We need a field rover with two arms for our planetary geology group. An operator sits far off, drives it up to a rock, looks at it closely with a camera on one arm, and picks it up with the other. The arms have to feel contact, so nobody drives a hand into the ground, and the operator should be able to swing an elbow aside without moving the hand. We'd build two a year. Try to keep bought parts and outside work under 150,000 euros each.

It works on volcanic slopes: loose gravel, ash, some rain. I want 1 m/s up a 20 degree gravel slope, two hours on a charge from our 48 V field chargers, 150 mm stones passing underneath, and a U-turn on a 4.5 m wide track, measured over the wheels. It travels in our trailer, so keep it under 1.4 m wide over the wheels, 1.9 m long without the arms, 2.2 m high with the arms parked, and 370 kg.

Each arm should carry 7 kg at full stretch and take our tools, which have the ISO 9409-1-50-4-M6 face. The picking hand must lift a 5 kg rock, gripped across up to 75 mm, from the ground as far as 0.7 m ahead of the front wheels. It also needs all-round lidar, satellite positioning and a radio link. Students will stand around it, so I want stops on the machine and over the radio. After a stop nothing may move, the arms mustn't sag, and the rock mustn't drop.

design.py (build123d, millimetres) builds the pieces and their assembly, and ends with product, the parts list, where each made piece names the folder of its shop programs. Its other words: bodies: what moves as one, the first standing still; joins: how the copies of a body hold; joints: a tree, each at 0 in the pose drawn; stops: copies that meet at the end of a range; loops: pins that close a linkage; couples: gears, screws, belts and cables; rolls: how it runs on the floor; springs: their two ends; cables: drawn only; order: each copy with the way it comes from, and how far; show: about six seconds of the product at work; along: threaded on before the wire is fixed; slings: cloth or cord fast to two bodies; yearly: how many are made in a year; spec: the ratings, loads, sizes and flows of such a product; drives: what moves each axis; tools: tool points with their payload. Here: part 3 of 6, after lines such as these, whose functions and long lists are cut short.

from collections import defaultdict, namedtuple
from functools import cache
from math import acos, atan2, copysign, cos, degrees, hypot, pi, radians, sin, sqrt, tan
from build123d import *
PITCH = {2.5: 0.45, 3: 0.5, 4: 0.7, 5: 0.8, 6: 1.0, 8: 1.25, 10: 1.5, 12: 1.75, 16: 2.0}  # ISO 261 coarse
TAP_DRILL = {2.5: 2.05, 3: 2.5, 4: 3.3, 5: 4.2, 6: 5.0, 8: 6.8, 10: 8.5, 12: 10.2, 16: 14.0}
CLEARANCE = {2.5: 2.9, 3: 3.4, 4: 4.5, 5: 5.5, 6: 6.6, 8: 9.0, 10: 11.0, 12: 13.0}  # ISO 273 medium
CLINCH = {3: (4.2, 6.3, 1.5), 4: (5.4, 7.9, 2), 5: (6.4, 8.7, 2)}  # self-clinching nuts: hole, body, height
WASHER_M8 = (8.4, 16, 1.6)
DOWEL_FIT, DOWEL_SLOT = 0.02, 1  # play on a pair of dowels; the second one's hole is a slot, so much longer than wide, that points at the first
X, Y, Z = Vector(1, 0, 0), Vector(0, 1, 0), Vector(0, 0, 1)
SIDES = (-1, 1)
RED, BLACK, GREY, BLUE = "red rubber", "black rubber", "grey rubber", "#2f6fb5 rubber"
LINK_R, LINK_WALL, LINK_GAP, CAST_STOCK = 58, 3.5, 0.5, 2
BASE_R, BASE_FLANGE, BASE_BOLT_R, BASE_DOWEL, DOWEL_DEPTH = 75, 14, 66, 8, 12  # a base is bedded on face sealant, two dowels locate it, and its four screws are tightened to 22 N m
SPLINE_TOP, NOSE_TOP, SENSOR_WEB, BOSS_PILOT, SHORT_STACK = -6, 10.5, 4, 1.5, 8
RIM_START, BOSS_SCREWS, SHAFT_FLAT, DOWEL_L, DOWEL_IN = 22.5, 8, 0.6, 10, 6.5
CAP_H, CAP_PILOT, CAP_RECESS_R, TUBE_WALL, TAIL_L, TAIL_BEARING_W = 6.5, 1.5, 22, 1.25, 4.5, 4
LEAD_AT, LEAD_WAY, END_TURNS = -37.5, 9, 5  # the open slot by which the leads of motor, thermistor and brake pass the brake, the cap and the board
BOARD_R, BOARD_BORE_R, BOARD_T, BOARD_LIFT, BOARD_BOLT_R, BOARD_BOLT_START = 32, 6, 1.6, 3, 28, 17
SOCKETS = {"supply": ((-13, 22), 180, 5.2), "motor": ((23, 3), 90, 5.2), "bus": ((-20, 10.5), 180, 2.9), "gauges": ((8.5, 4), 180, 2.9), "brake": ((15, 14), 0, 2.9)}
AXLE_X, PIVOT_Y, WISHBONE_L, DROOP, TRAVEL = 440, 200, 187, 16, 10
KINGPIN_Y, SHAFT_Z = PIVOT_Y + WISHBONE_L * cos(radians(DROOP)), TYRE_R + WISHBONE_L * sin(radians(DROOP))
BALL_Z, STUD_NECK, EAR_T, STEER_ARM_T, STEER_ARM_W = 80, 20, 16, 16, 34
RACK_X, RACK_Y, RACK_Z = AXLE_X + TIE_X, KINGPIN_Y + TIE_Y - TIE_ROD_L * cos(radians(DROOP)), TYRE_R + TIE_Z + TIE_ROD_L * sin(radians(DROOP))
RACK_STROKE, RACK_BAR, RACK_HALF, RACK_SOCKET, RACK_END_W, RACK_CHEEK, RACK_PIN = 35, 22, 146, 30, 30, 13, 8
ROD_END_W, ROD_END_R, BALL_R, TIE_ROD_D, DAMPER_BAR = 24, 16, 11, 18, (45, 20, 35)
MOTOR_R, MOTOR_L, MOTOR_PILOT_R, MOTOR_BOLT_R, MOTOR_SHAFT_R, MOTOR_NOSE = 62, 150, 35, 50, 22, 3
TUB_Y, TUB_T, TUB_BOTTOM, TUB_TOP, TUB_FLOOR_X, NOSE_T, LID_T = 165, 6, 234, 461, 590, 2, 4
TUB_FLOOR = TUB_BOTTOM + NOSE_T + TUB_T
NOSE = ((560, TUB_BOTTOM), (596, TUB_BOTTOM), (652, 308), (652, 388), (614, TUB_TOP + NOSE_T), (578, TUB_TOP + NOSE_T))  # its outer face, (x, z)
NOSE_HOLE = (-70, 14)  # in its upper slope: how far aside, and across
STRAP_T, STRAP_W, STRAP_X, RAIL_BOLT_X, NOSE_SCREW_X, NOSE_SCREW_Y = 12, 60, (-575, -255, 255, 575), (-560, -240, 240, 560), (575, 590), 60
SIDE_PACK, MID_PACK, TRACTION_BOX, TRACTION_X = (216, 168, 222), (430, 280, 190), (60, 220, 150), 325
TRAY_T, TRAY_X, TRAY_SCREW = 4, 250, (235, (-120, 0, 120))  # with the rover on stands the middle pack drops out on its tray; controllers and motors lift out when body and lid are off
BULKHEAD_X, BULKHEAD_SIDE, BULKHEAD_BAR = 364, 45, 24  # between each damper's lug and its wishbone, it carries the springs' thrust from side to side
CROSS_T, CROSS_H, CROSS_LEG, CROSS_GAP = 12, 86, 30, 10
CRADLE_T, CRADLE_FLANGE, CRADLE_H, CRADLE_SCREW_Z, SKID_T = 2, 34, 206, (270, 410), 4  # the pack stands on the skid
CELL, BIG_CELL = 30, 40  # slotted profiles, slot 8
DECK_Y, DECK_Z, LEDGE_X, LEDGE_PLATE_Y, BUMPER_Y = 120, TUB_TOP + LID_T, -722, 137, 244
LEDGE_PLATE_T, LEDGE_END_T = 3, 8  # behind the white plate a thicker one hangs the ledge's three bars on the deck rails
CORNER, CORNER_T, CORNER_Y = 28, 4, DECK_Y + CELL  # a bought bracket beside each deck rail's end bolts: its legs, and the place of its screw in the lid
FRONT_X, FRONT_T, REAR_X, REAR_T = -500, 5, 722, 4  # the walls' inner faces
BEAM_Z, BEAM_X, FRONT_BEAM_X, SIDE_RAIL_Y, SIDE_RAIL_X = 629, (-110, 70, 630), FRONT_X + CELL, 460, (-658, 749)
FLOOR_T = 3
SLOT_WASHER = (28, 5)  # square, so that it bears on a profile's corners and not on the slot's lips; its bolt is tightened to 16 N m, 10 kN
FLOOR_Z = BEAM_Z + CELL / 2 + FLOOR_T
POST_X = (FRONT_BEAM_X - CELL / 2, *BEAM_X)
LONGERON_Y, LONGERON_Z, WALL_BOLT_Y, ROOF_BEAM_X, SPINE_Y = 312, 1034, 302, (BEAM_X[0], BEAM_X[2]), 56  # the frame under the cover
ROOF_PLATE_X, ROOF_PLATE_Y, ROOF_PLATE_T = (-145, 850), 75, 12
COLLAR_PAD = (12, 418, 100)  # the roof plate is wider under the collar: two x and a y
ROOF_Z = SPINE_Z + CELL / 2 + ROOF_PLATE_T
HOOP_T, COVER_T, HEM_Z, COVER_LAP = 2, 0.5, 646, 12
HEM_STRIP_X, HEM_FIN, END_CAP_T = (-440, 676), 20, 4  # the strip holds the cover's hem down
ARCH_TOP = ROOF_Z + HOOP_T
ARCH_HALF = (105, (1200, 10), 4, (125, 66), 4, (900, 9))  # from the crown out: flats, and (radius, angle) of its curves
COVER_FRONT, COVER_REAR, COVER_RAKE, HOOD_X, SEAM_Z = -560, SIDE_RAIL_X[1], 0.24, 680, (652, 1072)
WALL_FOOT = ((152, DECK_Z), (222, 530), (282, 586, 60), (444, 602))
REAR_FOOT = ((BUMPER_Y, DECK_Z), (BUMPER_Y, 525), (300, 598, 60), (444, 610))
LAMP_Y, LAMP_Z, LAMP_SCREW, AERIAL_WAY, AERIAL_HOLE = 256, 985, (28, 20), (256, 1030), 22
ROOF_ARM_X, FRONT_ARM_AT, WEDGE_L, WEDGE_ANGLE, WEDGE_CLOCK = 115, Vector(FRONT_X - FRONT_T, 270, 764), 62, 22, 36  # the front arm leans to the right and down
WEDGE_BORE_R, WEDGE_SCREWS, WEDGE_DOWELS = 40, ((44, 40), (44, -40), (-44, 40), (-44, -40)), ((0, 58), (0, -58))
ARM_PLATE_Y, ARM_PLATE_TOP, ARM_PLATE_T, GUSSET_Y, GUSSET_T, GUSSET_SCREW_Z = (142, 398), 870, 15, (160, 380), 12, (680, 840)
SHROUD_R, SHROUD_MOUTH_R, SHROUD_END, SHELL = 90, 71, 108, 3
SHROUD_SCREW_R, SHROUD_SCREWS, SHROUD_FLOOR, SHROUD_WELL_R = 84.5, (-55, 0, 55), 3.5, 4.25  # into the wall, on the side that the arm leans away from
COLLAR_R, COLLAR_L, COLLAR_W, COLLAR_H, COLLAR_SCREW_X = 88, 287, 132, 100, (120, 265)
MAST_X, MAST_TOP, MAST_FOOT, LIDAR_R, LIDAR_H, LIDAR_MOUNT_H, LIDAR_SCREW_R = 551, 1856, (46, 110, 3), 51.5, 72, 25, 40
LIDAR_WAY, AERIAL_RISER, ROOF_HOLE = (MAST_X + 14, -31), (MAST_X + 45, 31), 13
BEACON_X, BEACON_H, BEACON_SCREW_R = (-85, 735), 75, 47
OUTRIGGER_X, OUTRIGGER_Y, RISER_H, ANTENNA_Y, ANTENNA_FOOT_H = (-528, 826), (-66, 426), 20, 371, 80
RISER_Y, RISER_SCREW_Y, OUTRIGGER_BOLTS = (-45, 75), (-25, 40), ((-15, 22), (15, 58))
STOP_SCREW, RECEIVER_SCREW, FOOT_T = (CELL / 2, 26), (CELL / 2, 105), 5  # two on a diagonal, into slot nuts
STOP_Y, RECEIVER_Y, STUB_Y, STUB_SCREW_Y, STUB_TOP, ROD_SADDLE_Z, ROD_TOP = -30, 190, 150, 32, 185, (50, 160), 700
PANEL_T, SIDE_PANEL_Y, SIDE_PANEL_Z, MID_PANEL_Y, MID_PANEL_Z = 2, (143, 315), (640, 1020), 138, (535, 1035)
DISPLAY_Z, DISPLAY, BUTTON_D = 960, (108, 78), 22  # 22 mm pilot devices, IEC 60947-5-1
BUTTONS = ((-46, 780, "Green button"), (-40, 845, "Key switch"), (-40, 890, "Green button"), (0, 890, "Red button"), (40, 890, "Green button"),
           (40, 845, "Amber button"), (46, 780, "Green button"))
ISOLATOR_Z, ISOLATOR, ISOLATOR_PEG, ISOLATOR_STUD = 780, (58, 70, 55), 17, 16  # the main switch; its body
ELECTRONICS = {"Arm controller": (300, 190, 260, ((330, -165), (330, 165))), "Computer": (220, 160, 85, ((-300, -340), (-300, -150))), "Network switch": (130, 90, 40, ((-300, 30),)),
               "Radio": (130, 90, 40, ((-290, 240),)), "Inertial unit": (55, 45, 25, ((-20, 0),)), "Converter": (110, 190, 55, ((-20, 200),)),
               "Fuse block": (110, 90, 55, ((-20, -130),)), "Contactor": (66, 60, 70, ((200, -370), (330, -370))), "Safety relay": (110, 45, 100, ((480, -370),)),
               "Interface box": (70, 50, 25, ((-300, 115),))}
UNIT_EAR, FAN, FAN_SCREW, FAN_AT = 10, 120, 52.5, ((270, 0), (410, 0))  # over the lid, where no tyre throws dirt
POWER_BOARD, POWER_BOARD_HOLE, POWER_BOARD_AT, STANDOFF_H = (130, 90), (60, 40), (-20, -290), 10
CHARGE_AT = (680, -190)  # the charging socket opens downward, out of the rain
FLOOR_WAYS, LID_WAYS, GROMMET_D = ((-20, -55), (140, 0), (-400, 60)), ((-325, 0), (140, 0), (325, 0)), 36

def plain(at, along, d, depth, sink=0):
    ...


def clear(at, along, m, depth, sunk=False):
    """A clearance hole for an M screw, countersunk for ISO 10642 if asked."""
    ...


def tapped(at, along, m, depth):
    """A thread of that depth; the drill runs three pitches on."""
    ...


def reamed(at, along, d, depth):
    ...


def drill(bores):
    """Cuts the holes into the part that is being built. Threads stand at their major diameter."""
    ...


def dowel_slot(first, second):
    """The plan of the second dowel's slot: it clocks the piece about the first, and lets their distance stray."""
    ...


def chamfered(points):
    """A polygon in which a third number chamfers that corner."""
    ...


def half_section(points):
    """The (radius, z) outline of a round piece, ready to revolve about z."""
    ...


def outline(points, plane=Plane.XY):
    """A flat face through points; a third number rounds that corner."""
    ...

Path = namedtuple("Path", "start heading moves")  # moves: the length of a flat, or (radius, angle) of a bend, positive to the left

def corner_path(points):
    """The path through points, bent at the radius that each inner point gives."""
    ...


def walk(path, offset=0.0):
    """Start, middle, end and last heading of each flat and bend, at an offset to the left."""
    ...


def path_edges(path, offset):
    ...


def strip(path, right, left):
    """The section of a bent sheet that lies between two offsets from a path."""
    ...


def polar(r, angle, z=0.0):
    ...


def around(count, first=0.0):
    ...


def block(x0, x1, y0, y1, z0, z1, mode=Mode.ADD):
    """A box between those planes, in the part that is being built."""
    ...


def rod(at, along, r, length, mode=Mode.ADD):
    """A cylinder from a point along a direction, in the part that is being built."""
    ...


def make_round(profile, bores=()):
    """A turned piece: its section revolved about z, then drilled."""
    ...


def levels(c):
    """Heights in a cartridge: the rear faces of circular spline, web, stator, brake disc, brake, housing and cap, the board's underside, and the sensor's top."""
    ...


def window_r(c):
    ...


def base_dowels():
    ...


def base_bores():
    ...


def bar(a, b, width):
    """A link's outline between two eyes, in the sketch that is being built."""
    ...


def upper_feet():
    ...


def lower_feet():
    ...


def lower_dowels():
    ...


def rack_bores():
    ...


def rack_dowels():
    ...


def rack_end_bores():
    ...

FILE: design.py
def make_rack_end():
    """A fork that holds the tie rod's ball on the rack's own axis, y. It is pushed over the rack's end, and a cross pin clocks it and takes the thrust."""
    stem, gap, wide, root = RACK_END_W / 2, ROD_END_W / 2, ROD_END_W / 2 + RACK_CHEEK, RACK_Y - ROD_END_R - 2
    half = [(stem, RACK_HALF - RACK_SOCKET), (stem, root - 8, 6.5), (wide, root - 8, 3), (wide, RACK_Y + 14, 3), (gap, RACK_Y + 14, 1), (gap, root, 6.5)]
    with BuildPart() as part:
        extrude(outline(half + [(-p[0], *p[1:]) for p in half[::-1]]), RACK_END_W / 2, both=True)
        drill(rack_end_bores())
    return part.part


# ---------------------------------------------------------------- Pieces: chassis

CRADLE_X = SIDE_PACK[0] / 2 + 1 + CRADLE_T
CRADLE_SCREW_X = CRADLE_X + 21


def make_plate(face, thickness, bores=(), windows=()):
    """A flat piece from z = 0 up."""
    with BuildPart() as part:
        extrude(face, thickness, Z)
        for window in windows:
            extrude(window, thickness, Z, mode=Mode.SUBTRACT)
        if bores:
            drill(bores)
    return part.part


def oblong(x0, x1, y0, y1, r=3):
    return outline([(x, y, r) if r else (x, y) for x, y in ((x0, y0), (x1, y0), (x1, y1), (x0, y1))])


def through(x, y, t, m=0, tap=0, d=0):
    """A hole down through a plate: clearance for m, tapped, or of diameter d."""
    return tapped((x, y, t), -Z, tap, t + 2 * PITCH[tap]) if tap else plain((x, y, t), -Z, d or CLEARANCE[m], t + 0.5)


def tub_side_bores():
    bores = [through(s * CRADLE_SCREW_X, z, TUB_T, tap=6) for s in SIDES for z in CRADLE_SCREW_Z]
    for e in SIDES:
        bores += [through(e * (AXLE_X - b.at.X), SHAFT_Z + h * BALL_Z + b.at.Z, TUB_T, 8) for h, feet in ((1, upper_feet()), (-1, lower_feet())) for b in feet]
        bores += [reamed((e * AXLE_X + b.at.X, SHAFT_Z - BALL_Z + b.at.Z, TUB_T), -Z, b.d + 0.02, TUB_T + 1) for b in lower_dowels()]
        bores += [through(e * AXLE_X + p.X, SHAFT_Z + p.Y, TUB_T, 8) for p in (polar(MOTOR_BOLT_R, a) for a in around(4, 45))]
        bores.append(through(e * AXLE_X, SHAFT_Z, TUB_T, d=2 * MOTOR_PILOT_R + 0.2))
    return bores


def make_tub_side():
    half = [(*NOSE[1], 6), (*NOSE[2], 6), (*NOSE[3], 6), (NOSE[4][0] + 1, TUB_TOP)]
    rack_ways = [oblong(e * RACK_X - 27, e * RACK_X + 27, RACK_Z - 18, RACK_Z + 18, 6) for e in SIDES]
    return make_plate(outline(half + [(-p[0], *p[1:]) for p in half[::-1]]), TUB_T, tub_side_bores(), rack_ways)


def pack_feet(size):
    return [(a * (size[0] / 2 - 30), b * (size[1] / 2 - 30)) for a in SIDES for b in SIDES] if size[0] > 100 else [(0, b * (size[1] / 2 - 30)) for b in SIDES]


def tray_screws():
    return [(s * TRAY_SCREW[0], y) for s in SIDES for y in TRAY_SCREW[1]]


def make_tray():
    half = TUB_Y - TUB_T - 8
    return make_plate(oblong(-TRAY_X, TRAY_X, -half, half, 8), TRAY_T, [through(x, y, TRAY_T, 6) for x, y in tray_screws() + pack_feet(MID_PACK)])


def tub_floor_bores():
    bores = [through(x, y, TUB_T, tap=6) for x, y in tray_screws()]
    for e in SIDES:
        bores += [through(e * TRACTION_X + x, y, TUB_T, 6) for x, y in pack_feet(TRACTION_BOX)]
        bores += [through(e * NOSE_SCREW_X[0], s * NOSE_SCREW_Y, TUB_T, tap=5) for s in SIDES]
    return bores


def make_tub_floor():
    x, y = (size / 2 + 3 for size in MID_PACK[:2])
    return make_plate(oblong(-TUB_FLOOR_X, TUB_FLOOR_X, TUB_T - TUB_Y, TUB_Y - TUB_T, 0), TUB_T, tub_floor_bores(), [oblong(-x, x, -y, y, 9)])


def strap_bores():
    rails = [through(RAIL_BOLT_X[3] - STRAP_X[3], s * y, STRAP_T, tap=m) for y, m in ((DECK_Y, 8), (CORNER_Y, 6)) for s in SIDES]
    return rails + [through(NOSE_SCREW_X[1] - STRAP_X[3], s * NOSE_SCREW_Y, STRAP_T, tap=5) for s in SIDES]


def make_strap():
    return make_plate(oblong(-STRAP_W / 2, STRAP_W / 2, TUB_T - TUB_Y, TUB_Y - TUB_T, 0), STRAP_T, strap_bores())


def make_bulkhead():
    """Its x is the rover's y; the lower corners clear the floor's welds."""
    y, inner = TUB_Y - TUB_T, TUB_Y - TUB_T - BULKHEAD_SIDE
    face = outline(chamfered([(-y, TUB_FLOOR, 8), (y, TUB_FLOOR, 8), (y, TUB_TOP), (-y, TUB_TOP)]))
    return make_plate(face, TUB_T, windows=[oblong(-inner, inner, TUB_FLOOR + BULKHEAD_BAR, TUB_TOP - BULKHEAD_BAR, 25)])


def cross_member_bores():
    return [through(b.at.Y, RACK_Z + b.at.Z, CROSS_T, 8) for b in rack_bores()]


def cross_member_locators():
    return [reamed((b.at.Y, RACK_Z, CROSS_T), -Z, b.d + DOWEL_FIT, CROSS_T + 1) for b in rack_dowels()]


def make_cross_member():
    """An H between the tub's sides; its x is the rover's y. Its legs end clear of the welds of floor and strap."""
    y, inner, low, high = TUB_Y - TUB_T, TUB_Y - TUB_T - CROSS_LEG, TUB_FLOOR + CROSS_GAP, TUB_TOP - STRAP_T - CROSS_GAP
    half = [(inner, RACK_Z - CROSS_H / 2, 20), (inner, low, 3), (y, low), (y, high), (inner, high, 3), (inner, RACK_Z + CROSS_H / 2, 20)]
    pair = cross_member_locators()
    return make_plate(outline(half + [(-p[0], *p[1:]) for p in half[::-1]]), CROSS_T, cross_member_bores() + pair[:1], [dowel_slot(*pair)])


def make_lid():
    bores = [through(x, s * DECK_Y, LID_T, 8) for x in RAIL_BOLT_X for s in SIDES] + [through(x, y, LID_T, d=GROMMET_D) for x, y in LID_WAYS]
    bores += [through(x, s * CORNER_Y, LID_T, 6) for x in RAIL_BOLT_X[::3] for s in SIDES]
    return make_plate(oblong(-STRAP_X[3], STRAP_X[3], -TUB_Y, TUB_Y), LID_T, bores)


def nose_path():
    return corner_path([NOSE[0], *((*p, 5) for p in NOSE[1:-1]), NOSE[-1]])


def nose_bores():
    return [clear((x, z, s * NOSE_SCREW_Y), Y * way, 5, NOSE_T + 0.5) for x, z, way in zip(NOSE_SCREW_X, (NOSE[0][1], NOSE[-1][1]), (1, -1)) for s in SIDES]


def make_nose():
    """Its section lies in xy. Two fields of slots let air to the motors."""
    with BuildPart() as part:
        extrude(strip(nose_path(), 0, NOSE_T), TUB_Y - TUB_T - 0.5, both=True)
        with BuildSketch(Plane.YZ.offset(NOSE[2][0] - 2 * NOSE_T)):
            for s in SIDES:
                for k, length in enumerate((14, 24, 36, 48, 54, 54, 44, 30)):
                    with Locations(((NOSE[2][1] + NOSE[3][1]) / 2 + (k - 4) * (54 - length) / 8, s * (62 + 12 * k))):
                        SlotOverall(length, 5)
        extrude(amount=3 * NOSE_T, mode=Mode.SUBTRACT)
        low, high = (Vector(*p) for p in NOSE[3:5])
        drill([*nose_bores(), plain((low + high) / 2 + Z * NOSE_HOLE[0], Z.cross(high - low).normalized(), NOSE_HOLE[1], NOSE_T + 0.5)])
    return part.part


def cradle_path():
    x, y = CRADLE_X - CRADLE_T, SIDE_PACK[1]
    half = [(x + CRADLE_T + CRADLE_FLANGE, 0), (x, 0, 2 * CRADLE_T), (x, y, CRADLE_T)]
    return corner_path(half + [(-p[0], *p[1:]) for p in half[::-1]])


def cradle_bores():
    flanges = [clear((s * CRADLE_SCREW_X, CRADLE_T, z), -Y, 6, CRADLE_T + 0.5) for s in SIDES for z in CRADLE_SCREW_Z]
    return flanges + [clear((s * 60, SIDE_PACK[1] + CRADLE_T, 340), -Y, 6, CRADLE_T + 0.5) for s in SIDES]


def make_cradle():
    with BuildPart() as part:
        extrude(Pos(0, 0, TUB_FLOOR - SKID_T) * strip(cradle_path(), -CRADLE_T, 0), CRADLE_H, Z)
        drill(cradle_bores())
    return part.part


def make_skid():
    x, y = CRADLE_X - CRADLE_T, SIDE_PACK[1]
    return make_plate(outline([(-x, 1), (x, 1), (x, y, CRADLE_T + 1), (-x, y, CRADLE_T + 1)]), SKID_T)


def side_pack_bores():
    return [tapped((s * 60, SIDE_PACK[1], 340), -Y, 6, 12) for s in SIDES]


def make_side_pack():
    length, width, height = SIDE_PACK
    with BuildPart() as part:
        extrude(Pos(0, 0, TUB_FLOOR) * oblong(-length / 2, length / 2, 1, width, 8), height)
        for s in SIDES:
            rod((s * 60, 120, TUB_FLOOR + height), Z, 10, 12)
        drill(side_pack_bores())
    return part.part


def pack_bores(size):
    return [tapped((x, y, 0), Z, 6, 12) for x, y in pack_feet(size)]


def make_pack(size):
    """A cased unit that is screwed from below, with two terminals on top."""
    with BuildPart() as part:
        extrude(oblong(-size[0] / 2, size[0] / 2, -size[1] / 2, size[1] / 2, 6), size[2])
        for s in SIDES:
            rod((0, s * 40, size[2]), Z, 10, 8)
        drill(pack_bores(size))
    return part.part


# ---------------------------------------------------------------- Pieces: frame

Profile = namedtuple("Profile", "cell cells length bores")


def profile_section(cell, cells):
    """Outline and hollows of a slotted profile with its long side along x."""
    lip, wide, deep = (2.2, 8.2, 9) if cell == CELL else (4, 10, 12.2)
    slot = [(-4, 0), (-4, lip), (-wide, lip), (-wide, deep - wide + 3.8), (-3.8, deep), (3.8, deep), (wide, deep - wide + 3.8), (wide, lip), (4, lip), (4, 0)]
    corners = [Vector(a * cell * cells / 2, b * cell / 2) for a, b in ((-1, -1), (1, -1), (1, 1), (-1, 1))]
    edge = []
    for start, end in zip(corners, corners[1:] + corners[:1]):
        along = (end - start).normalized()
        edge.append(start + along * 1.5)
        edge += [start + along * (cell * (k + 0.5) + u) + Z.cross(along) * v for k in range(round((end - start).length / cell)) for u, v in slot]
        edge.append(end - along * 1.5)
    void = [[(-4.5, -12.8), (4.5, -12.8), (4.5, -8.5), (9, -4), (9, 4), (4.5, 8.5), (4.5, 12.8), (-4.5, 12.8), (-4.5, 8.5), (-9, 4), (-9, -4), (-4.5, -8.5)]] * (cells - 1)
    return [(round(p.X, 2), round(p.Y, 2)) for p in edge], void, [(cell * (k - (cells - 1) / 2), 0) for k in range(cells)]


def make_profile(p):
    """Along z from 0."""
    edge, voids, cores = profile_section(p.cell, p.cells)
    with BuildPart() as part:
        with BuildSketch():
            add(outline(edge))
            for void in voids:
                add(outline(void), mode=Mode.SUBTRACT)
            with Locations(*cores):
                Circle(TAP_DRILL[8] / 2, mode=Mode.SUBTRACT)
        extrude(amount=p.length)
        drill(p.bores)
    return part.part


def cross_holes(size, way, zs, m=8, beside=0.0):
    """Clearance holes right through a profile that is that wide along way."""
    return [clear(Z * z - way * size / 2 + Z.cross(way) * beside, way, m, size + 0.5) for z in zs]


def tapped_ends(length, xs=(0,)):
    return [tapped((x, 0, length * end), Z * (1 - 2 * end), 8, 26) for end in (0, 1) for x in xs]

def profiles():
    """The cutting list. Lengthwise pieces start at the front, crosswise ones on the left, upright ones at the foot."""
    deck, beam, longeron, two = REAR_X - LEDGE_X, 2 * SIDE_RAIL_Y - CELL, REAR_X - FRONT_X, (-CELL / 2, CELL / 2)
    upright, post, roof_beam, ledge = LONGERON_Z - CELL / 2 - FLOOR_Z, BEAM_Z - CELL / 2 - DECK_Z - 2 * CELL, 2 * LONGERON_Y + BIG_CELL, FRONT_X - FRONT_T - LEDGE_X
    sideways = lambda length, ys: [length / 2 + y for y in ys]
    posts, uprights, spine = (-DECK_Y, DECK_Y), (-LONGERON_Y, LONGERON_Y), ROOF_PLATE_X[0]
    return {
        "Deck rail": Profile(CELL, 2, deck, cross_holes(2 * CELL, X, [x - LEDGE_X for x in RAIL_BOLT_X]) + tapped_ends(deck, two)),
        "Ledge bar": Profile(CELL, 2, ledge, tapped_ends(ledge, two)),
        "Bumper": Profile(CELL, 2, 2 * BUMPER_Y, [b for x in two for b in cross_holes(CELL, Y, sideways(2 * BUMPER_Y, posts), beside=x)]),
        "Post": Profile(CELL, 1, post, [clear((0, 0, post), -Z, 8, post + 0.5)]),
        "Front beam": Profile(CELL, 2, beam, cross_holes(CELL, Y, sideways(beam, posts), beside=-CELL / 2) + cross_holes(CELL, Y, sideways(beam, GUSSET_Y), beside=CELL / 2) + tapped_ends(beam, two)),
        "Beam": Profile(CELL, 1, beam, cross_holes(CELL, Y, sideways(beam, (*posts, *uprights, *GUSSET_Y))) + tapped_ends(beam)),
        "Side rail": Profile(CELL, 1, SIDE_RAIL_X[1] - SIDE_RAIL_X[0], cross_holes(CELL, X, [x - SIDE_RAIL_X[0] for x in (FRONT_BEAM_X + CELL / 2, *POST_X)])),
        "Upright": Profile(CELL, 1, upright, tapped_ends(upright)),
        "Longeron": Profile(CELL, 1, longeron, cross_holes(CELL, Y, [x - FRONT_X for x in ROOF_BEAM_X]) + tapped_ends(longeron)),
        "Roof beam": Profile(BIG_CELL, 1, roof_beam, cross_holes(BIG_CELL, Y, sideways(roof_beam, (*uprights, -SPINE_Y, SPINE_Y)))),
        "Spine rail": Profile(CELL, 1, REAR_X - spine, cross_holes(CELL, Y, [x - spine for x in SPINE_BOLT_X])),
        "Mast": Profile(BIG_CELL, 1, MAST_TOP - ROOF_Z, cross_holes(BIG_CELL, X, [MAST_BOLT_Z]) + cross_holes(BIG_CELL, Y, ROD_SADDLE_Z) + tapped_ends(MAST_TOP - ROOF_Z)),
        "Outrigger": Profile(CELL, 2, OUTRIGGER_Y[1] - OUTRIGGER_Y[0], [b for x, y in (*OUTRIGGER_BOLTS, (0, ANTENNA_Y)) for b in cross_holes(CELL, Y, [y - OUTRIGGER_Y[0]], 6, x)]),
    }


SPINE_BOLT_X, MAST_BOLT_Z = (ROOF_BEAM_X[0], 260, ROOF_BEAM_X[1]), 85


def make_slot_nut(m):
    """For slot 8 of the 30 mm profile: z = 0 is the profile's face, and the slot runs along x."""
    with BuildPart() as part:
        extrude(outline([(-7.8, -2.2), (-7.8, -4.4), (-4, -8.2), (4, -8.2), (7.8, -4.4), (7.8, -2.2)], Plane.YZ), 10, both=True)
        Cylinder(m / 2, 20, mode=Mode.SUBTRACT)
    return part.part


def make_slot_washer():
    side, t = SLOT_WASHER
    return make_plate(oblong(-side / 2, side / 2, -side / 2, side / 2, 1), t, [through(0, 0, t, 8)])


def make_end_cap(cells):
    with BuildPart() as part:
        extrude(oblong(-cells * CELL / 2, cells * CELL / 2, -CELL / 2, CELL / 2, 2), END_CAP_T)
        for core in profile_section(CELL, cells)[2]:
            rod(core, -Z, TAP_DRILL[8] / 2 + 0.04, 10)
    return part.part


def corner_bracket_bores():
    return [clear((0, CELL / 2, CORNER_T), -Z, 6, CORNER_T + 0.5), clear((0, CORNER_T, CELL / 2), -Y, 6, CORNER_T + 0.5)]


def make_corner_bracket():
    """Its legs lie on z = 0 and y = 0, between two ribs."""
    with BuildPart() as part:
        extrude(outline([(0, 0), (CORNER, 0), (CORNER, CORNER_T), (CORNER_T, CORNER), (0, CORNER)], Plane.YZ), CORNER / 2, both=True)
        block(3 - CORNER / 2, CORNER / 2 - 3, CORNER_T, CORNER, CORNER_T, CORNER, Mode.SUBTRACT)
        drill(corner_bracket_bores())
    return part.part


def make_hem_strip():
    """For the right side rail, in the arch's coordinates: its foot lies in the slot, and the cover's hem on its fin."""
    hem, lean, top = walk(arch_path(), COVER_T)[-1][2], polar(1, 180 - arch_path().heading), BEAM_Z + CELL / 2
    outer, foot = hem + lean * HEM_FIN, [(-3.9, 0), (-3.9, -2.2), (-7, -2.2), (-7, -4.5), (7, -4.5), (7, -2.2), (3.9, -2.2), (3.9, 0)]
    fin = [(hem.X, top + 1), (hem.X, hem.Y), (outer.X, outer.Y), (outer.X - 2, outer.Y), (hem.X - 2, top + 1)]
    with BuildPart() as part:
        extrude(outline([(SIDE_RAIL_Y + y, top + z) for y, z in foot] + fin), (HEM_STRIP_X[1] - HEM_STRIP_X[0]) / 2, both=True)
    return part.part


def rail_end_bores(t):
    return [through(s * DECK_Y, h * CELL / 2, t, 8) for s in SIDES for h in SIDES]


def make_ledge_plate():
    return make_plate(oblong(-LEDGE_PLATE_Y, LEDGE_PLATE_Y, -CELL, CELL, 2), LEDGE_PLATE_T, rail_end_bores(LEDGE_PLATE_T))


def ledge_end_bores():
    return [clear((y + s * CELL / 2, CELL / 2, LEDGE_END_T), -Z, 8, LEDGE_END_T + 0.5, sunk=True) for y in LEDGE_BAR_Y for s in SIDES] + rail_end_bores(LEDGE_END_T)


def make_ledge_end():
    return make_plate(oblong(-DECK_Y - CELL / 2, DECK_Y + CELL / 2, -CELL, CELL, 2), LEDGE_END_T, ledge_end_bores())


def unit_ears(size, at):
    return [(at[0] + s * (size[0] / 2 + UNIT_EAR), at[1]) for s in SIDES]


def square(at, half):
    return [(at[0] + a * half[0], at[1] + b * half[1]) for a in SIDES for b in SIDES]


def gusset_feet():
    return [(x, y) for x in (FRONT_BEAM_X + CELL / 2, BEAM_X[0]) for y in GUSSET_Y]


def floor_nuts():
    """The clinch nuts under the electronic units and the fans, by thread."""
    return {5: [ear for *size, places in ELECTRONICS.values() for at in places for ear in unit_ears(size, at)], 4: [hole for at in FAN_AT for hole in square(at, (FAN_SCREW, FAN_SCREW))[::3]]}


def floor_bores():
    frame_bolts = [(x, s * DECK_Y) for x in POST_X for s in SIDES] + [(x, s * LONGERON_Y) for x in ROOF_BEAM_X for s in SIDES] + gusset_feet()
    bores = [through(x, y, FLOOR_T, 8) for x, y in frame_bolts] + [through(x, y, FLOOR_T, d=GROMMET_D) for x, y in FLOOR_WAYS]
    bores += [through(*at, FLOOR_T, d=CLINCH[m][0]) for m, spots in floor_nuts().items() for at in spots]
    bores += [through(x, y, FLOOR_T, tap=3) for x, y in square(POWER_BOARD_AT, POWER_BOARD_HOLE)]
    return bores + [through(*at, FLOOR_T, d=FAN - 8) for at in FAN_AT] + [through(*CHARGE_AT, FLOOR_T, d=BUTTON_D + 0.4)]


def make_floor():
    half = SIDE_RAIL_Y - CELL / 2 - 1
    return make_plate(oblong(FRONT_X, REAR_X, -half, half), FLOOR_T, floor_bores())


def make_unit(length, width, height):
    """A cased electronic unit with two mounting ears, a row of sockets, and ribs if it is large."""
    with BuildPart() as part:
        block(-length / 2, length / 2, -width / 2, width / 2, 0, height)
        block(-length / 2 - 2 * UNIT_EAR, length / 2 + 2 * UNIT_EAR, -12, 12, 0, 3)
        for k in (-1, 0, 1):
            block(k * length / 4 - 5, k * length / 4 + 5, width / 2 - 16, width / 2 - 4, height, height + 6)
        for k in range(-3, 3) if length > 200 else ():
            block(-length / 2 + 10, length / 2 - 10, k * width / 9, k * width / 9 + 10, height - 8, height, Mode.SUBTRACT)
        drill([through(x, y, 3, 5) for x, y in unit_ears((length,), (0, 0))])
    return part.part


def make_fan():
    with BuildPart() as part:
        extrude(oblong(-FAN / 2, FAN / 2, -FAN / 2, FAN / 2, 6), 25)
        Cylinder(FAN / 2 - 4, 60, mode=Mode.SUBTRACT)
        rod((0, 0, 3), Z, 20, 22)
        for a in (0, 60, 120):
            with Locations(Rot(0, 0, a) * Pos(0, 0, 22)):
                Box(FAN - 4, 10, 2)
        drill([through(x, y, 25, 4) for x, y in square((0, 0), (FAN_SCREW, FAN_SCREW))])
    return part.part


def make_power_board():
    return make_plate(oblong(-POWER_BOARD[0] / 2, POWER_BOARD[0] / 2, -POWER_BOARD[1] / 2, POWER_BOARD[1] / 2, 0), BOARD_T, [through(x, y, BOARD_T, d=3.2) for x, y in square((0, 0), POWER_BOARD_HOLE)])


def make_spacer(bore, outside, height):
    return make_round([(bore / 2, 0), (outside / 2, 0), (outside / 2, height), (bore / 2, height)])


def make_grommet(wall, hole=GROMMET_D):
    r = hole / 2
    return make_round([(r - 4, -2), (r + 0.5, -2), (r + 1.5, 0), (r, 0), (r, wall), (r + 3, wall), (r + 3, wall + 2), (r - 4, wall + 2)])


# ---------------------------------------------------------------- Pieces: walls and cover (the walls' and the arch's x is the rover's y, their y its z)


def arch_path():
    """The hoops' outer face, from the left hem over the roof to the right one."""
    half = [move if isinstance(move, (int, float)) else (move[0], -move[1]) for move in ARCH_HALF]
    end, heading = walk(Path(Vector(0, ARCH_TOP), 0, half))[-1][2:]
    skirt = (end.Y - HEM_Z) / -sin(radians(heading))
    hem = end + polar(skirt, heading)
    return Path(Vector(-hem.X, hem.Y), -heading, [skirt, *half[:0:-1], 2 * half[0], *half[1:], skirt])


def wall_face(foot):
    edges = path_edges(arch_path(), -HOOP_T)
    right = [tuple(edges[-1] @ 1)[:2], (foot[-1][0], HEM_Z), *foot[::-1]]
    points = right + [(-p[0], *p[1:]) for p in right[::-1]]
    lower = [e for e in outline(points).edges() if abs((e @ 0.5).X) > 1 or (e @ 0.5).Y < DECK_Z + 1]
    return Face(Wire(edges + lower))


def front_arm_frame():
    """The base of the front arm: z is its first axis, and x points to the thick side of its wedge."""
    aside, lean = Vector(0, cos(radians(WEDGE_CLOCK)), -sin(radians(WEDGE_CLOCK))), radians(WEDGE_ANGLE)
    way = aside * sin(lean) - X * cos(lean)
    return Plane(FRONT_ARM_AT + way * WEDGE_L, x_dir=-aside * cos(lean) - X * sin(lean), z_dir=way)


WEDGE_FOOT = Plane((0, 0, -WEDGE_L), x_dir=(cos(radians(WEDGE_ANGLE)), 0, -sin(radians(WEDGE_ANGLE))), z_dir=(sin(radians(WEDGE_ANGLE)), 0, cos(radians(WEDGE_ANGLE))))


def on_wall(u, v):
    """(y, z) of a point of the wedge's foot."""
    p = front_arm_frame().from_local_coords(WEDGE_FOOT.from_local_coords((u, v, 0)))
    return p.Y, p.Z


def wedge_dowels():
    """Piece, mouth and direction of the two that locate the arm's base, and the two that reach through the wall into the arm plate."""
    return [("Dowel 8x20", at, -Z) for at in base_dowels()] + [("Dowel 8x30", WEDGE_FOOT.from_local_coords((u, v, 0)), WEDGE_FOOT.z_dir) for u, v in WEDGE_DOWELS]


def wedge_bores():
    top = [tapped(polar(BASE_BOLT_R, a), -Z, 8, 13) for a in around(4, 45)]
    return top + [reamed(at, way, BASE_DOWEL, DOWEL_DEPTH + 1) for _, at, way in wedge_dowels()] + [tapped(WEDGE_FOOT.from_local_coords((u, v, 0)), WEDGE_FOOT.z_dir, 10, 18) for u, v in WEDGE_SCREWS]


def shroud_screws():
    """(u, v) on the wedge's foot."""
    return [(p.X / cos(radians(WEDGE_ANGLE)), p.Y) for p in (polar(SHROUD_SCREW_R, a) for a in SHROUD_SCREWS)]


def shroud_bores():
    return [clear(WEDGE_FOOT.from_local_coords((u, v, SHROUD_FLOOR)), -WEDGE_FOOT.z_dir, 4, SHROUD_FLOOR + 0.5) for u, v in shroud_screws()]


def make_wedge():
    with BuildPart() as part:
        rod((0, 0, 0), -Z, BASE_R, 2 * WEDGE_L)
        rod((0, 0, 0), -Z, WEDGE_BORE_R, 2 * WEDGE_L, Mode.SUBTRACT)
        split(bisect_by=WEDGE_FOOT)
        drill(wedge_bores())
    return part.part


def make_shroud():
    def flank(wall):
        foot = -WEDGE_L - 70
        with BuildLine(Plane.XZ) as line:
            Spline((SHROUD_R + 3 - wall, foot), (SHROUD_R - 1 - wall, -20), (SHROUD_R - 8 - wall, 50), (SHROUD_MOUTH_R - wall, SHROUD_END))
            Polyline((SHROUD_MOUTH_R - wall, SHROUD_END), (0, SHROUD_END), (0, foot), (SHROUD_R + 3 - wall, foot))
        return Face(line.wire())

    def wells(r):
        """Each runs out through the flank."""
        with BuildSketch() as plan:
            for at in map(Vector, shroud_screws()):
                bar(at, at + at.normalized() * 4 * SHROUD_WELL_R, 2 * r)
        return plan.sketch

    outside, inside, bosses, pockets = flank(0), flank(SHELL), wells(SHROUD_WELL_R + 2.5), wells(SHROUD_WELL_R)
    with BuildPart() as part:
        revolve(outside, Axis.Z)
        revolve(inside, Axis.Z, mode=Mode.SUBTRACT)
        extrude(WEDGE_FOOT.offset(-1) * bosses, 70)
        revolve(outside, Axis.Z, mode=Mode.INTERSECT)
        extrude(WEDGE_FOOT.offset(SHROUD_FLOOR) * pockets, 80, mode=Mode.SUBTRACT)
        drill(shroud_bores())
        split(bisect_by=WEDGE_FOOT)
    return part.part


def arm_mount_bores(t):
    return [through(*on_wall(u, v), t, 10) for u, v in WEDGE_SCREWS] + [through(*on_wall(0, 0), t, d=50)]


def arm_plate_bores():
    return [clear((y, z, 0), Z, 6, ARM_PLATE_T + 0.5, sunk=True) for y in GUSSET_Y for z in GUSSET_SCREW_Z] + arm_mount_bores(ARM_PLATE_T)


def arm_plate_locators():
    return [reamed((*on_wall(u, v), 0), Z, BASE_DOWEL + DOWEL_FIT, ARM_PLATE_T + 1) for u, v in WEDGE_DOWELS]


def make_arm_plate():
    pair = arm_plate_locators()
    return make_plate(oblong(*ARM_PLATE_Y, FLOOR_Z + 12, ARM_PLATE_TOP, 8), ARM_PLATE_T, arm_plate_bores() + pair[:1], [dowel_slot(*pair)])


GUSSET_X = FRONT_X + ARM_PLATE_T


def gusset_bores():
    return [tapped((GUSSET_X, z, GUSSET_T / 2), X, 6, 17) for z in GUSSET_SCREW_Z] + [tapped((x, FLOOR_Z, GUSSET_T / 2), Y, 8, 20) for x, _ in gusset_feet()[::2]]


def make_gusset():
    toe = BEAM_X[0] + CELL / 2
    face = outline([(GUSSET_X, FLOOR_Z), (toe, FLOOR_Z), (toe, FLOOR_Z + 36, 6), (GUSSET_X + 36, ARM_PLATE_TOP, 6), (GUSSET_X, ARM_PLATE_TOP)])
    return make_plate(face, GUSSET_T, gusset_bores(), [outline([(GUSSET_X + 45, FLOOR_Z + 35, 12), (toe - 75, FLOOR_Z + 35, 12), (GUSSET_X + 45, ARM_PLATE_TOP - 40, 12)])])


LEDGE_BAR_Y, LEDGE_BAR_Z = (-68, 0, 68), DECK_Z + 1.5 * CELL


def front_wall_bores():
    bores = [through(s * y, z, FRONT_T, 8) for y, z in ((LONGERON_Y, LONGERON_Z), (WALL_BOLT_Y, BEAM_Z)) for s in SIDES]
    bores += [through(y + s * CELL / 2, LEDGE_BAR_Z, FRONT_T, 8) for y in LEDGE_BAR_Y for s in SIDES] + arm_mount_bores(FRONT_T) + [through(*on_wall(u, v), FRONT_T, 8) for u, v in WEDGE_DOWELS]
    bores += [through(*on_wall(u, v), FRONT_T, tap=4) for u, v in shroud_screws()]
    return bores + [through(*AERIAL_WAY, FRONT_T, d=AERIAL_HOLE)] + [through(y, z, FRONT_T, tap=4) for s in SIDES for y, z in square((s * LAMP_Y, LAMP_Z), LAMP_SCREW)]


def make_front_wall():
    notches = [oblong(s * DECK_Y - CELL / 2 - 0.5, s * DECK_Y + CELL / 2 + 0.5, DECK_Z - 1, DECK_Z + 2 * CELL + 0.5, 0) for s in SIDES]
    return make_plate(wall_face(WALL_FOOT), FRONT_T, front_wall_bores(), notches)


def panel_screws(y0, y1, z0, z1, rows=2):
    return [(y, z0 + 12 + k * (z1 - z0 - 24) / (rows - 1)) for y in (y0 + 9, y1 - 9) for k in range(rows)]


PANELS = {"Control panel": (-SIDE_PANEL_Y[1], -SIDE_PANEL_Y[0], *SIDE_PANEL_Z), "Blank panel": (*SIDE_PANEL_Y, *SIDE_PANEL_Z), "Middle panel": (-MID_PANEL_Y, MID_PANEL_Y, *MID_PANEL_Z, 3)}
CONTROL_Y, REAR_WAY = -sum(SIDE_PANEL_Y) / 2, (0, 1075)


def rear_wall_bores():
    bores = [through(s * LONGERON_Y, LONGERON_Z, REAR_T, 8) for s in SIDES] + [through(s * DECK_Y, DECK_Z + CELL + h * CELL / 2, REAR_T, 8) for s in SIDES for h in SIDES]
    return bores + [through(y, z, REAR_T, tap=4) for panel in PANELS.values() for y, z in panel_screws(*panel)] + [through(*REAR_WAY, REAR_T, d=GROMMET_D)]


def make_rear_wall():
    hatches = [oblong(y0 + 18, y1 - 18, max(z0, FLOOR_Z) + 22, z1 - 8, 8) for y0, y1, z0, z1, *_ in PANELS.values()]
    vents = [oblong(s * 340, s * 405, z, z + 6, 2.9) for s in SIDES for z in range(700, 820, 16)]
    return make_plate(wall_face(REAR_FOOT), REAR_T, rear_wall_bores(), hatches + vents + [oblong(-ROOF_PLATE_Y - 1, ROOF_PLATE_Y + 1, ROOF_Z - ROOF_PLATE_T - 1, ROOF_Z + 5, 0)])


def display_screws():
    return [(CONTROL_Y + s * (DISPLAY[0] / 2 - 5), DISPLAY_Z) for s in SIDES]


def rear_panel_bores(name):
    bores = [through(y, z, PANEL_T, 4) for y, z in panel_screws(*PANELS[name])]
    devices = [through(CONTROL_Y + y, z, PANEL_T, d=BUTTON_D + 0.4) for y, z, *_ in (*BUTTONS, (0, ISOLATOR_Z))] + [through(CONTROL_Y, ISOLATOR_Z + ISOLATOR_PEG, PANEL_T, d=4)]
    return bores + (devices + [through(y, z, PANEL_T, d=CLINCH[3][0]) for y, z in display_screws()]) * (name == "Control panel")


def make_rear_panel(name):
    return make_plate(oblong(*PANELS[name][:4]), PANEL_T, rear_panel_bores(name), [oblong(CONTROL_Y - 41, CONTROL_Y + 41, DISPLAY_Z - 31, DISPLAY_Z + 31)] * (name == "Control panel"))


def make_display():
    with BuildPart() as part:
        extrude(oblong(-DISPLAY[0] / 2, DISPLAY[0] / 2, -DISPLAY[1] / 2, DISPLAY[1] / 2), 5)
        extrude(oblong(-40, 40, -30, 30), -25)
        block(-32, 32, 8, 30, 4, 5, Mode.SUBTRACT)
        with Locations((0, -16, 5)), GridLocations(24, 16, 3, 2):
            Box(16, 10, 3)
        drill([through(y - CONTROL_Y, 0, 5, 3) for y, _ in display_screws()])
    return part.part


def make_button(handle=None):
    """A 22 mm pilot device; a handle is a key's bow, (width, length, height)."""
    with BuildPart() as part:
        revolve(half_section([(0, -38), (10, -38), (10, -16), (BUTTON_D / 2, -16), (BUTTON_D / 2, 0), (14.5, 0), (14.5, 8, 1), (11, 8), (11, 12, 1.5), (0, 12)]), Axis.Z)
        if handle:
            block(-handle[0] / 2, handle[0] / 2, -handle[1] / 2, handle[1] / 2, 10, 10 + handle[2])
    return part.part


def make_isolator():
    """Its neck is that of a pilot device, and a peg keeps it from turning; z = 0 is the panel's back, and the two studs lie behind."""
    width, height, depth = ISOLATOR
    with BuildPart() as part:
        extrude(oblong(-width / 2, width / 2, -height / 2, height / 2, 6), -depth)
        rod((0, 0, 0), Z, BUTTON_D / 2, PANEL_T + 8)
        rod((0, ISOLATOR_PEG, 0), Z, 1.9, PANEL_T)
        for s in SIDES:
            rod((s * ISOLATOR_STUD, 0, -depth), -Z, 9, 12)
    return part.part


def make_isolator_handle():
    with BuildPart() as part:
        rod((0, 0, 0), Z, 17, 10)
        block(-17, 17, -20, 20, 10, 34)
        rod((0, 0, 0), Z, BUTTON_D / 2, 8.5, Mode.SUBTRACT)
    return part.part


def make_lamp():
    with BuildPart() as part:
        extrude(oblong(-37, 37, -29, 29, 5), 20)
        extrude(Pos(0, 0, 16) * oblong(-19, 19, -23, 23), 4, mode=Mode.SUBTRACT)
        drill([through(x, y, 20, 4) for x, y in square((0, 0), LAMP_SCREW)])
    return part.part


def make_lamp_lens():
    with BuildPart() as part:
        extrude(Pos(0, 0, 16) * oblong(-19, 19, -23, 23), 10)
    return part.part


def side_view(points):
    """A face of (x, z) points of the rover, in the arch's coordinates."""
    return outline(points, Plane((0, 0, 0), x_dir=Z, z_dir=-X))


def rear_edge(z, back=0):
    return COVER_REAR + back + COVER_RAKE * (z - HEM_Z), z


def roof_hole(x, y, d):
    return plain((y, ARCH_TOP + 2, x), -Y, d, 6)


def riser_holes(x):
    return [roof_hole(x, y, CLEARANCE[6]) for y in RISER_SCREW_Y]


def make_arch(inner, outer, side, holes=(), openings=()):
    """Sheet or cloth that follows the arch between two offsets, trimmed to an outline in side view."""
    with BuildPart() as part:
        extrude(Pos(0, 0, COVER_FRONT - 10) * strip(arch_path(), inner, outer), 1500, Z)
        extrude(side_view(side), 600, both=True, mode=Mode.INTERSECT)
        for face in openings:
            extrude(Plane((0, ARCH_TOP, 0), x_dir=Z, z_dir=Y) * face, 5, both=True, mode=Mode.SUBTRACT)
        if holes:
            drill(holes)
    return part.part


def make_front_hoop():
    return make_arch(-HOOP_T, 0, [(COVER_FRONT, HEM_Z - 5), (FRONT_X, HEM_Z - 5), (FRONT_X, 1200), (COVER_FRONT, 1200)], riser_holes(OUTRIGGER_X[0]))


def hood_holes():
    return riser_holes(OUTRIGGER_X[1]) + [roof_hole(BEACON_X[1], y, d) for y, d in ((-BEACON_SCREW_R, 4.5), (0, 12), (BEACON_SCREW_R, 4.5))]


def make_hood():
    return make_arch(-HOOP_T, 0, [(HOOD_X, HEM_Z - 5), rear_edge(HEM_Z - 5), rear_edge(1200), (HOOD_X, 1200)], hood_holes())


def roof_openings():
    return [Pos(ROOF_ARM_X, 0) * collar_plan(1), Pos(BEACON_X[0], 0) * Face(Wire.make_circle(53)), oblong(MAST_X - 68, MAST_X + 68, -43, 43)]


def make_cover_top():
    """A facing runs down the hood on each side, under the side panel's rear edge."""
    side = [(COVER_FRONT + 4, SEAM_Z[0] - COVER_LAP), rear_edge(SEAM_Z[1] - COVER_LAP - 20, -64), rear_edge(HEM_Z - 5, -64), rear_edge(HEM_Z - 5, -4), rear_edge(1200, -4), (COVER_FRONT + 4, 1200)]
    return make_arch(0, COVER_T, side, riser_holes(OUTRIGGER_X[0]) + hood_holes(), roof_openings())


def make_cover_side(s):
    """Lapped and sewn onto the top panel along the slanting seam."""
    side = [(COVER_FRONT + 4, HEM_Z - 5), rear_edge(HEM_Z - 5, -4), rear_edge(SEAM_Z[1], -4), (COVER_FRONT + 4, SEAM_Z[0] + 3)]
    both = make_arch(COVER_T, 2 * COVER_T, side)
    with BuildPart() as part:
        add(both)
        split(bisect_by=Plane((0, 0, 0), z_dir=X * s))
    return part.part


# ---------------------------------------------------------------- Pieces: roof

MAST_SCREW_X = BIG_CELL / 2 + 31


def roof_plate_bores():
    t = ROOF_PLATE_T
    bores = [clear((x, s * SPINE_Y, t), -Z, 8, t + 0.5, sunk=True) for x in SPINE_BOLT_X for s in SIDES] + [through(ROOF_ARM_X, 0, t, d=50), *(through(*at, t, d=ROOF_HOLE) for at in (LIDAR_WAY, AERIAL_RISER))]
    bores += [through(ROOF_ARM_X + b.at.X, b.at.Y, t, tap=8) for b in base_bores()[:4]] + [reamed(at + (ROOF_ARM_X, 0, t), -Z, BASE_DOWEL, t + 1) for at in base_dowels()] + [through(ROOF_ARM_X + x, 0, t, tap=5) for x in COLLAR_SCREW_X]
    bores += [b for x in BEACON_X for b in (through(x, 0, t, d=12), *(through(x, s * BEACON_SCREW_R, t, tap=4) for s in SIDES))]
    return bores + [through(MAST_X, 0, t, 8), *(through(MAST_X + s * MAST_SCREW_X, 0, t, tap=8) for s in SIDES)] + [through(OUTRIGGER_X[1], y, t, 6) for y in RISER_SCREW_Y]


def roof_plan(rear):
    (x0, x1, wide), y = COLLAR_PAD, ROOF_PLATE_Y
    half = [(ROOF_PLATE_X[0], y, 6), (x0 - wide + y, y, 6), (x0, wide, 6), (x1, wide, 6), (x1 + wide - y, y, 6), (rear, y, 6)]
    return outline(half + [(x, -y, r) for x, y, r in half[::-1]])


def make_roof_plate():
    return make_plate(roof_plan(ROOF_PLATE_X[1]), ROOF_PLATE_T, roof_plate_bores())


def make_roof_seal():
    """Closes the gap between cloth and roof plate round the collar, the front beacon and the mast"""
    return make_plate(roof_plan(HOOD_X - 2), HOOP_T, windows=roof_openings())


def collar_plan(grow=0.0):
    r, half = COLLAR_R + grow, COLLAR_W / 2 + grow
    return outline([(-r, -r, r - 1), (r, -r, 150 + grow), (COLLAR_L + grow, -half, 14 + grow), (COLLAR_L + grow, half, 14 + grow), (r, r, 150 + grow), (-r, r, r - 1)])


def make_collar():
    with BuildPart() as part:
        extrude(collar_plan(), COLLAR_H)
        fillet(part.edges().group_by(Axis.Z)[-1], 4)
        extrude(collar_plan(-SHELL), COLLAR_H - SHELL, mode=Mode.SUBTRACT)
        rod((0, 0, 0), Z, LINK_R + 2, COLLAR_H, Mode.SUBTRACT)
        for x in COLLAR_SCREW_X:  # screw wells
            rod((x, 0, 0), Z, 8, COLLAR_H - 1)
            rod((x, 0, 6), Z, 5.5, COLLAR_H, Mode.SUBTRACT)
        drill([through(x, 0, 6, 5) for x in COLLAR_SCREW_X])
    return part.part


def mast_foot_path():
    return corner_path([(MAST_FOOT[0], 0), (0, 0, 2 * MAST_FOOT[2]), (0, MAST_FOOT[1])])


def make_mast_foot():
    with BuildPart() as part:
        extrude(strip(mast_foot_path(), -MAST_FOOT[2], 0), BIG_CELL / 2 - 1, both=True)
        drill([clear((MAST_SCREW_X - BIG_CELL / 2, MAST_FOOT[2], 0), -Y, 8, 4), clear((MAST_FOOT[2], MAST_BOLT_Z, 0), -X, 8, 4)])
    return part.part


def make_lidar_mount():
    """z = 0 is the top of the mast."""
    with BuildPart() as part:
        revolve(half_section([(0, -20), (31, -20), (33, LIDAR_MOUNT_H - 6), (LIDAR_R, LIDAR_MOUNT_H - 6), (LIDAR_R, LIDAR_MOUNT_H), (0, LIDAR_MOUNT_H)]), Axis.Z)
        block(-20.3, 20.3, -20.3, 20.3, -20, 0, Mode.SUBTRACT)
        rod((0, 0, 10), Z, 8.5, LIDAR_MOUNT_H, Mode.SUBTRACT)
        drill([through(0, 0, 10, d=11.4)] + [clear((s * LIDAR_SCREW_R, 0, LIDAR_MOUNT_H - 6), Z, 5, 7) for s in SIDES])
    return part.part


def make_limiter():
    """Takes the screw's load past the nylon."""
    return make_round([(4.3, 0), (5.5, 0), (5.5, 10), (8, 10), (8, 11.5), (4.3, 11.5)])


def lidar_bores():
    return [tapped((s * LIDAR_SCREW_R, 0, 0), Z, 5, 9) for s in SIDES]


def make_lidar(level):
    """Its base, window or cap."""
    z0, z1 = (0, 18, 56, LIDAR_H)[level:level + 2]
    return make_round([(0, z0), (LIDAR_R - (level == 1), z0), (LIDAR_R - (level == 1), z1, *[3] * (level == 2)), (0, z1)], lidar_bores() * (level == 0))


def make_beacon_foot():
    return make_round([(38, 0), (52, 0), (52, 4), (42, 4), (27, BEACON_H, 2), (20.1, BEACON_H), (20.1, BEACON_H - 10), (16, BEACON_H - 10), (16, BEACON_H - 13), (25, BEACON_H - 13)],
                      [through(0, s * BEACON_SCREW_R, 4, 4) for s in SIDES])


def make_beacon():
    with BuildPart() as part:
        revolve(outline([(0, BEACON_H - 10), (20, BEACON_H - 10), (20, BEACON_H + 2), (17, BEACON_H + 40, 12), (0, BEACON_H + 40)], Plane.XZ), Axis.Z)
    return part.part


def riser_bores():
    lightening = [plain((-CELL, y, 6.5 if k % 2 else 13.5), X, 7, 2 * CELL + 0.5) for k, y in enumerate((-37, -13, -2, 9, 31, 49, 68))]
    return [tapped((0, y, 0), Z, 6, 12) for y in RISER_SCREW_Y] + [tapped((x, y, RISER_H), -Z, 6, 12) for x, y in OUTRIGGER_BOLTS] + lightening


def make_riser():
    with BuildPart() as part:
        block(-CELL, CELL, *RISER_Y, 0, RISER_H)
        drill(riser_bores())
    return part.part


def make_antenna_foot():
    h = ANTENNA_FOOT_H
    with BuildPart() as part:
        revolve(outline([(3.3, 0), (30, 0), (30, 4), (19, 14, 14), (19, h - 22, 18), (56, h - 4), (56, h), (3.3, h)], Plane.XZ), Axis.Z)
    return part.part


def antenna_bores():
    return [tapped((0, 0, 0), Z, 6, 12)]


def make_antenna():
    with BuildPart() as part:
        revolve(outline([(0, 0), (50, 0), (50, 14, 9), (22, 21, 60), (0, 21)], Plane.XZ), Axis.Z)
        drill(antenna_bores())
    return part.part


def make_stop_box():
    with BuildPart() as part:
        extrude(oblong(-34, 34, -35, 35, 8), 55)
        chamfer(part.edges().group_by(Axis.Z)[-1], 4)
        rod((0, 0, 35), Z, 11, 20, Mode.SUBTRACT)
        for x, y in square((0, 0), STOP_SCREW)[::3]:
            rod((x, y, FOOT_T), Z, 4, 55, Mode.SUBTRACT)
            drill([through(x, y, FOOT_T, 4)])
    return part.part


def make_stop_knob():
    return make_round([(0, 35), (11, 35), (11, 66), (20, 68), (20, 84, 3), (0, 84)])


def make_receiver():
    with BuildPart() as part:
        extrude(outline([(-22, 0), (22, 0), (22, 34, 10), (-22, 34, 10)], Plane.XZ), 96, both=True)
        block(-21.5, 21.5, -113, 113, 0, FOOT_T)
        drill([through(x, y, FOOT_T, 4) for x, y in square((0, 0), RECEIVER_SCREW)[::3]])
    return part.part


def rod_antenna_bores():
    return [tapped((0, 0, z), Y, 8, 14) for z in ROD_SADDLE_Z]


def make_rod_antenna():
    """With its two saddles, which bear on y = 0."""
    with BuildPart() as part:
        add(Pos(0, 34, 0) * make_round([(0, 20), (24, 20, 3), (24, 180), (22, 190), (22, ROD_TOP, 3), (0, ROD_TOP)]))
        for z in ROD_SADDLE_Z:
            block(-16, 16, 0, 20, z - 10, z + 10)
        drill(rod_antenna_bores())
    return part.part


def make_stub_antenna():
    """With its own bracket, which bears on x = 0."""
    with BuildPart() as part:
        add(Pos(30, 0, 0) * make_round([(0, -20), (16, -20, 2), (16, 20), (14, 26), (14, STUB_TOP, 3), (0, STUB_TOP)]))
        block(0, 4, -44, 44, -14, 14)
        block(0, 20, -10, 10, -14, 14)
        drill([clear((4, s * STUB_SCREW_Y, 0), -X, 8, 5) for s in SIDES])
    return part.part


# ---------------------------------------------------------------- Layout: where each copy goes, what it moves with, and in which order

PLACES, BODIES = defaultdict(list), defaultdict(list, frame=[])
JOINS, JOINTS, LOOPS, COUPLES, DRIVES, SPRINGS, STOPS, SLINGS, CABLES, TOOLS, ORDER = ([] for _ in range(11))


def point(place, *local):
    return (place * Pos(*local)).position


def direction(place, way):
    return point(place, way) - place.position


def numbers(v):
    return [round(n, 4) for n in v]


def frame(at, z_dir, x_dir=None):
    return Location(Plane(at, x_dir=x_dir, z_dir=z_dir))


def copy_of(piece, place, body):
    PLACES[piece].append(place)
    BODIES[body].append(f"{piece}-{len(PLACES[piece])}")
    return BODIES[body][-1]


def step(steps, names, way=None, travel=100):
    """The next step of an order: those copies come from that direction, or along a list of moves."""
    how = {} if way is None else {"path": [numbers(v) for v in way]} if isinstance(way, list) else {"from": numbers(way), "travel": travel}
    steps.append({"put": list(names), **how})
    return names


def fit(steps, piece, place, body="frame", way=None, travel=100):
    """One copy, which comes from a direction in its own coordinates."""
    return step(steps, [copy_of(piece, place, body)], None if way is None else direction(place, way), travel)[0]


def unit(steps, parts, way, travel=100):
    """The parts of a bought unit, (piece, place, body) each, in one step."""
    return step(steps, [copy_of(*part) for part in parts], way, travel)


def group(steps, name, inner, way, travel=100):
    steps.append({"group": name, "steps": inner})
    step(steps, ["@" + name], way, travel)


def screws(steps, kind, place, bores, body="frame", travel=None, before=()):
    """A screw with its head at the mouth of each hole. Those that point the same way go in together; before: the moves that bring them there."""
    ways = defaultdict(list)
    for b in bores:
        out = direction(place, -b.along)
        ways[tuple(numbers(out))].append(copy_of(kind, frame(point(place, b.at), out), body))
    for out, names in ways.items():
        step(steps, names, [Vector(out) * travel, *before] if before else out, travel or int(kind.rpartition("x")[2]) + 12)
    return [name for names in ways.values() for name in names]


def washed_screws(steps, kind, place, bores):
    """M8 screws that all point one way, each on a washer."""
    way = bores[0].along
    step(steps, [copy_of("Washer M8", place * frame(b.at, -way), "frame") for b in bores], direction(place, -way), 15)
    screws(steps, kind, place * Pos(way * -WASHER_M8[2]), bores)


def press_dowels(steps, place, bores, depth):
    """8 x 20 dowels, pressed that deep into holes that all point one way."""
    way = bores[0].along
    return step(steps, [copy_of("Dowel 8x20", place * frame(b.at + way * depth, -way), "frame") for b in bores], direction(place, -way), 25)


def heads(points, way):
    return [plain(p, way, 0, 0) for p in points]


def join(how, first, *others):
    JOINS.extend([first, other, how] for other in others)


def joint(name, kind, on, moves, at, axis, span=None, **more):
    JOINTS.append({"name": name, "type": kind, "on": on, "moves": moves, "at": numbers(at), "axis": numbers(axis), **({"range": span} if span else {}), **more})


def loop(first, second, at, axis, **more):
    LOOPS.append({"between": [first, second], "at": numbers(at), "axis": numbers(axis), **more})


def cable(d, finish, *through):
    """through: (body, point, direction) along its way."""
    CABLES.append({"d": d, "finish": finish, "through": [[body, numbers(at), numbers(Vector(way).normalized())] for body, at, way in through]})


def board_face(c, fixed):
    return fixed * Pos(0, 0, levels(c).board - BOARD_T) * Rot(180, 0, 0)


def stops_on(body, place):
    """Makes the stops of a cable from points and directions in that place."""
    return lambda at, way: (body, point(place, at), direction(place, way))

def into_socket(stop, name, aside=0.0):
    """The last two stops of a lead: its keyed plug, and the mouth of that socket on a drive board."""
    (x, y), angle, height = SOCKETS[name]
    mouth, out = Vector(x, y, height / 2) + polar(aside, angle - 90), polar(1, angle)
    return [stop(mouth + out * (1.4 * height - 0.3), -out), stop(mouth, -out)]


def board_leads(c, shorter, fixed, turned, body, moves):
    """Inside a cartridge: the three phases, the thermistor's pair and the brake's by the lead way, and the gauges' lead through the cable tube."""
    z, board, slot = levels(c), stops_on(body, board_face(c, fixed)), stops_on(body, fixed * Rot(0, 0, LEAD_AT))
    run, top, winding = c.stator_r + 3 * c.wire + 0.2, z.board - BOARD_T, z.stator + shorter + END_TURNS / 2
    for d, finish, start, aside, socket_name, pin in (*((c.wire, RED, winding, 1.2 + k * c.wire, "motor", 3.5 * k) for k in (-1, 0, 1)), (1, GREY, winding, -2.3, "brake", 1), (1, BLACK, z.brake + 3.5, -3.4, "brake", -1)):
        cable(d, finish, slot((c.stator_r, aside, start), X), slot((run, aside, start - run + c.stator_r), -Z), slot((run, aside, top - SOCKETS[socket_name][2] / 2 + 4 * d), -Z), *into_socket(board, socket_name, pin))
    inside, rise, out = c.tube_r - TUBE_WALL - 0.7, window_r(c) + 1.5, polar(1, RIM_START)
    way, sensor = Vector(SOCKETS["gauges"][0]).normalized(), stops_on(moves, turned)
    between_heads = ((rise, c.boss_top - BOSS_PILOT, Z), (rise, z.sensor - 1.4, Z), (rise - 3, z.sensor + 1.6, -out), (inside + 3.2, z.sensor + 3.6, -out), (inside, z.sensor + 0.4, -Z), (inside, z.sensor - 8, -Z))
    cable(1, GREY, *(sensor(polar(r, RIM_START, height), heading) for r, height, heading in between_heads),
          board(way * min(inside, 3) - Z * 12, Z), board(way * min(inside, 3) - Z * 2, Z), into_socket(board, "gauges")[1])
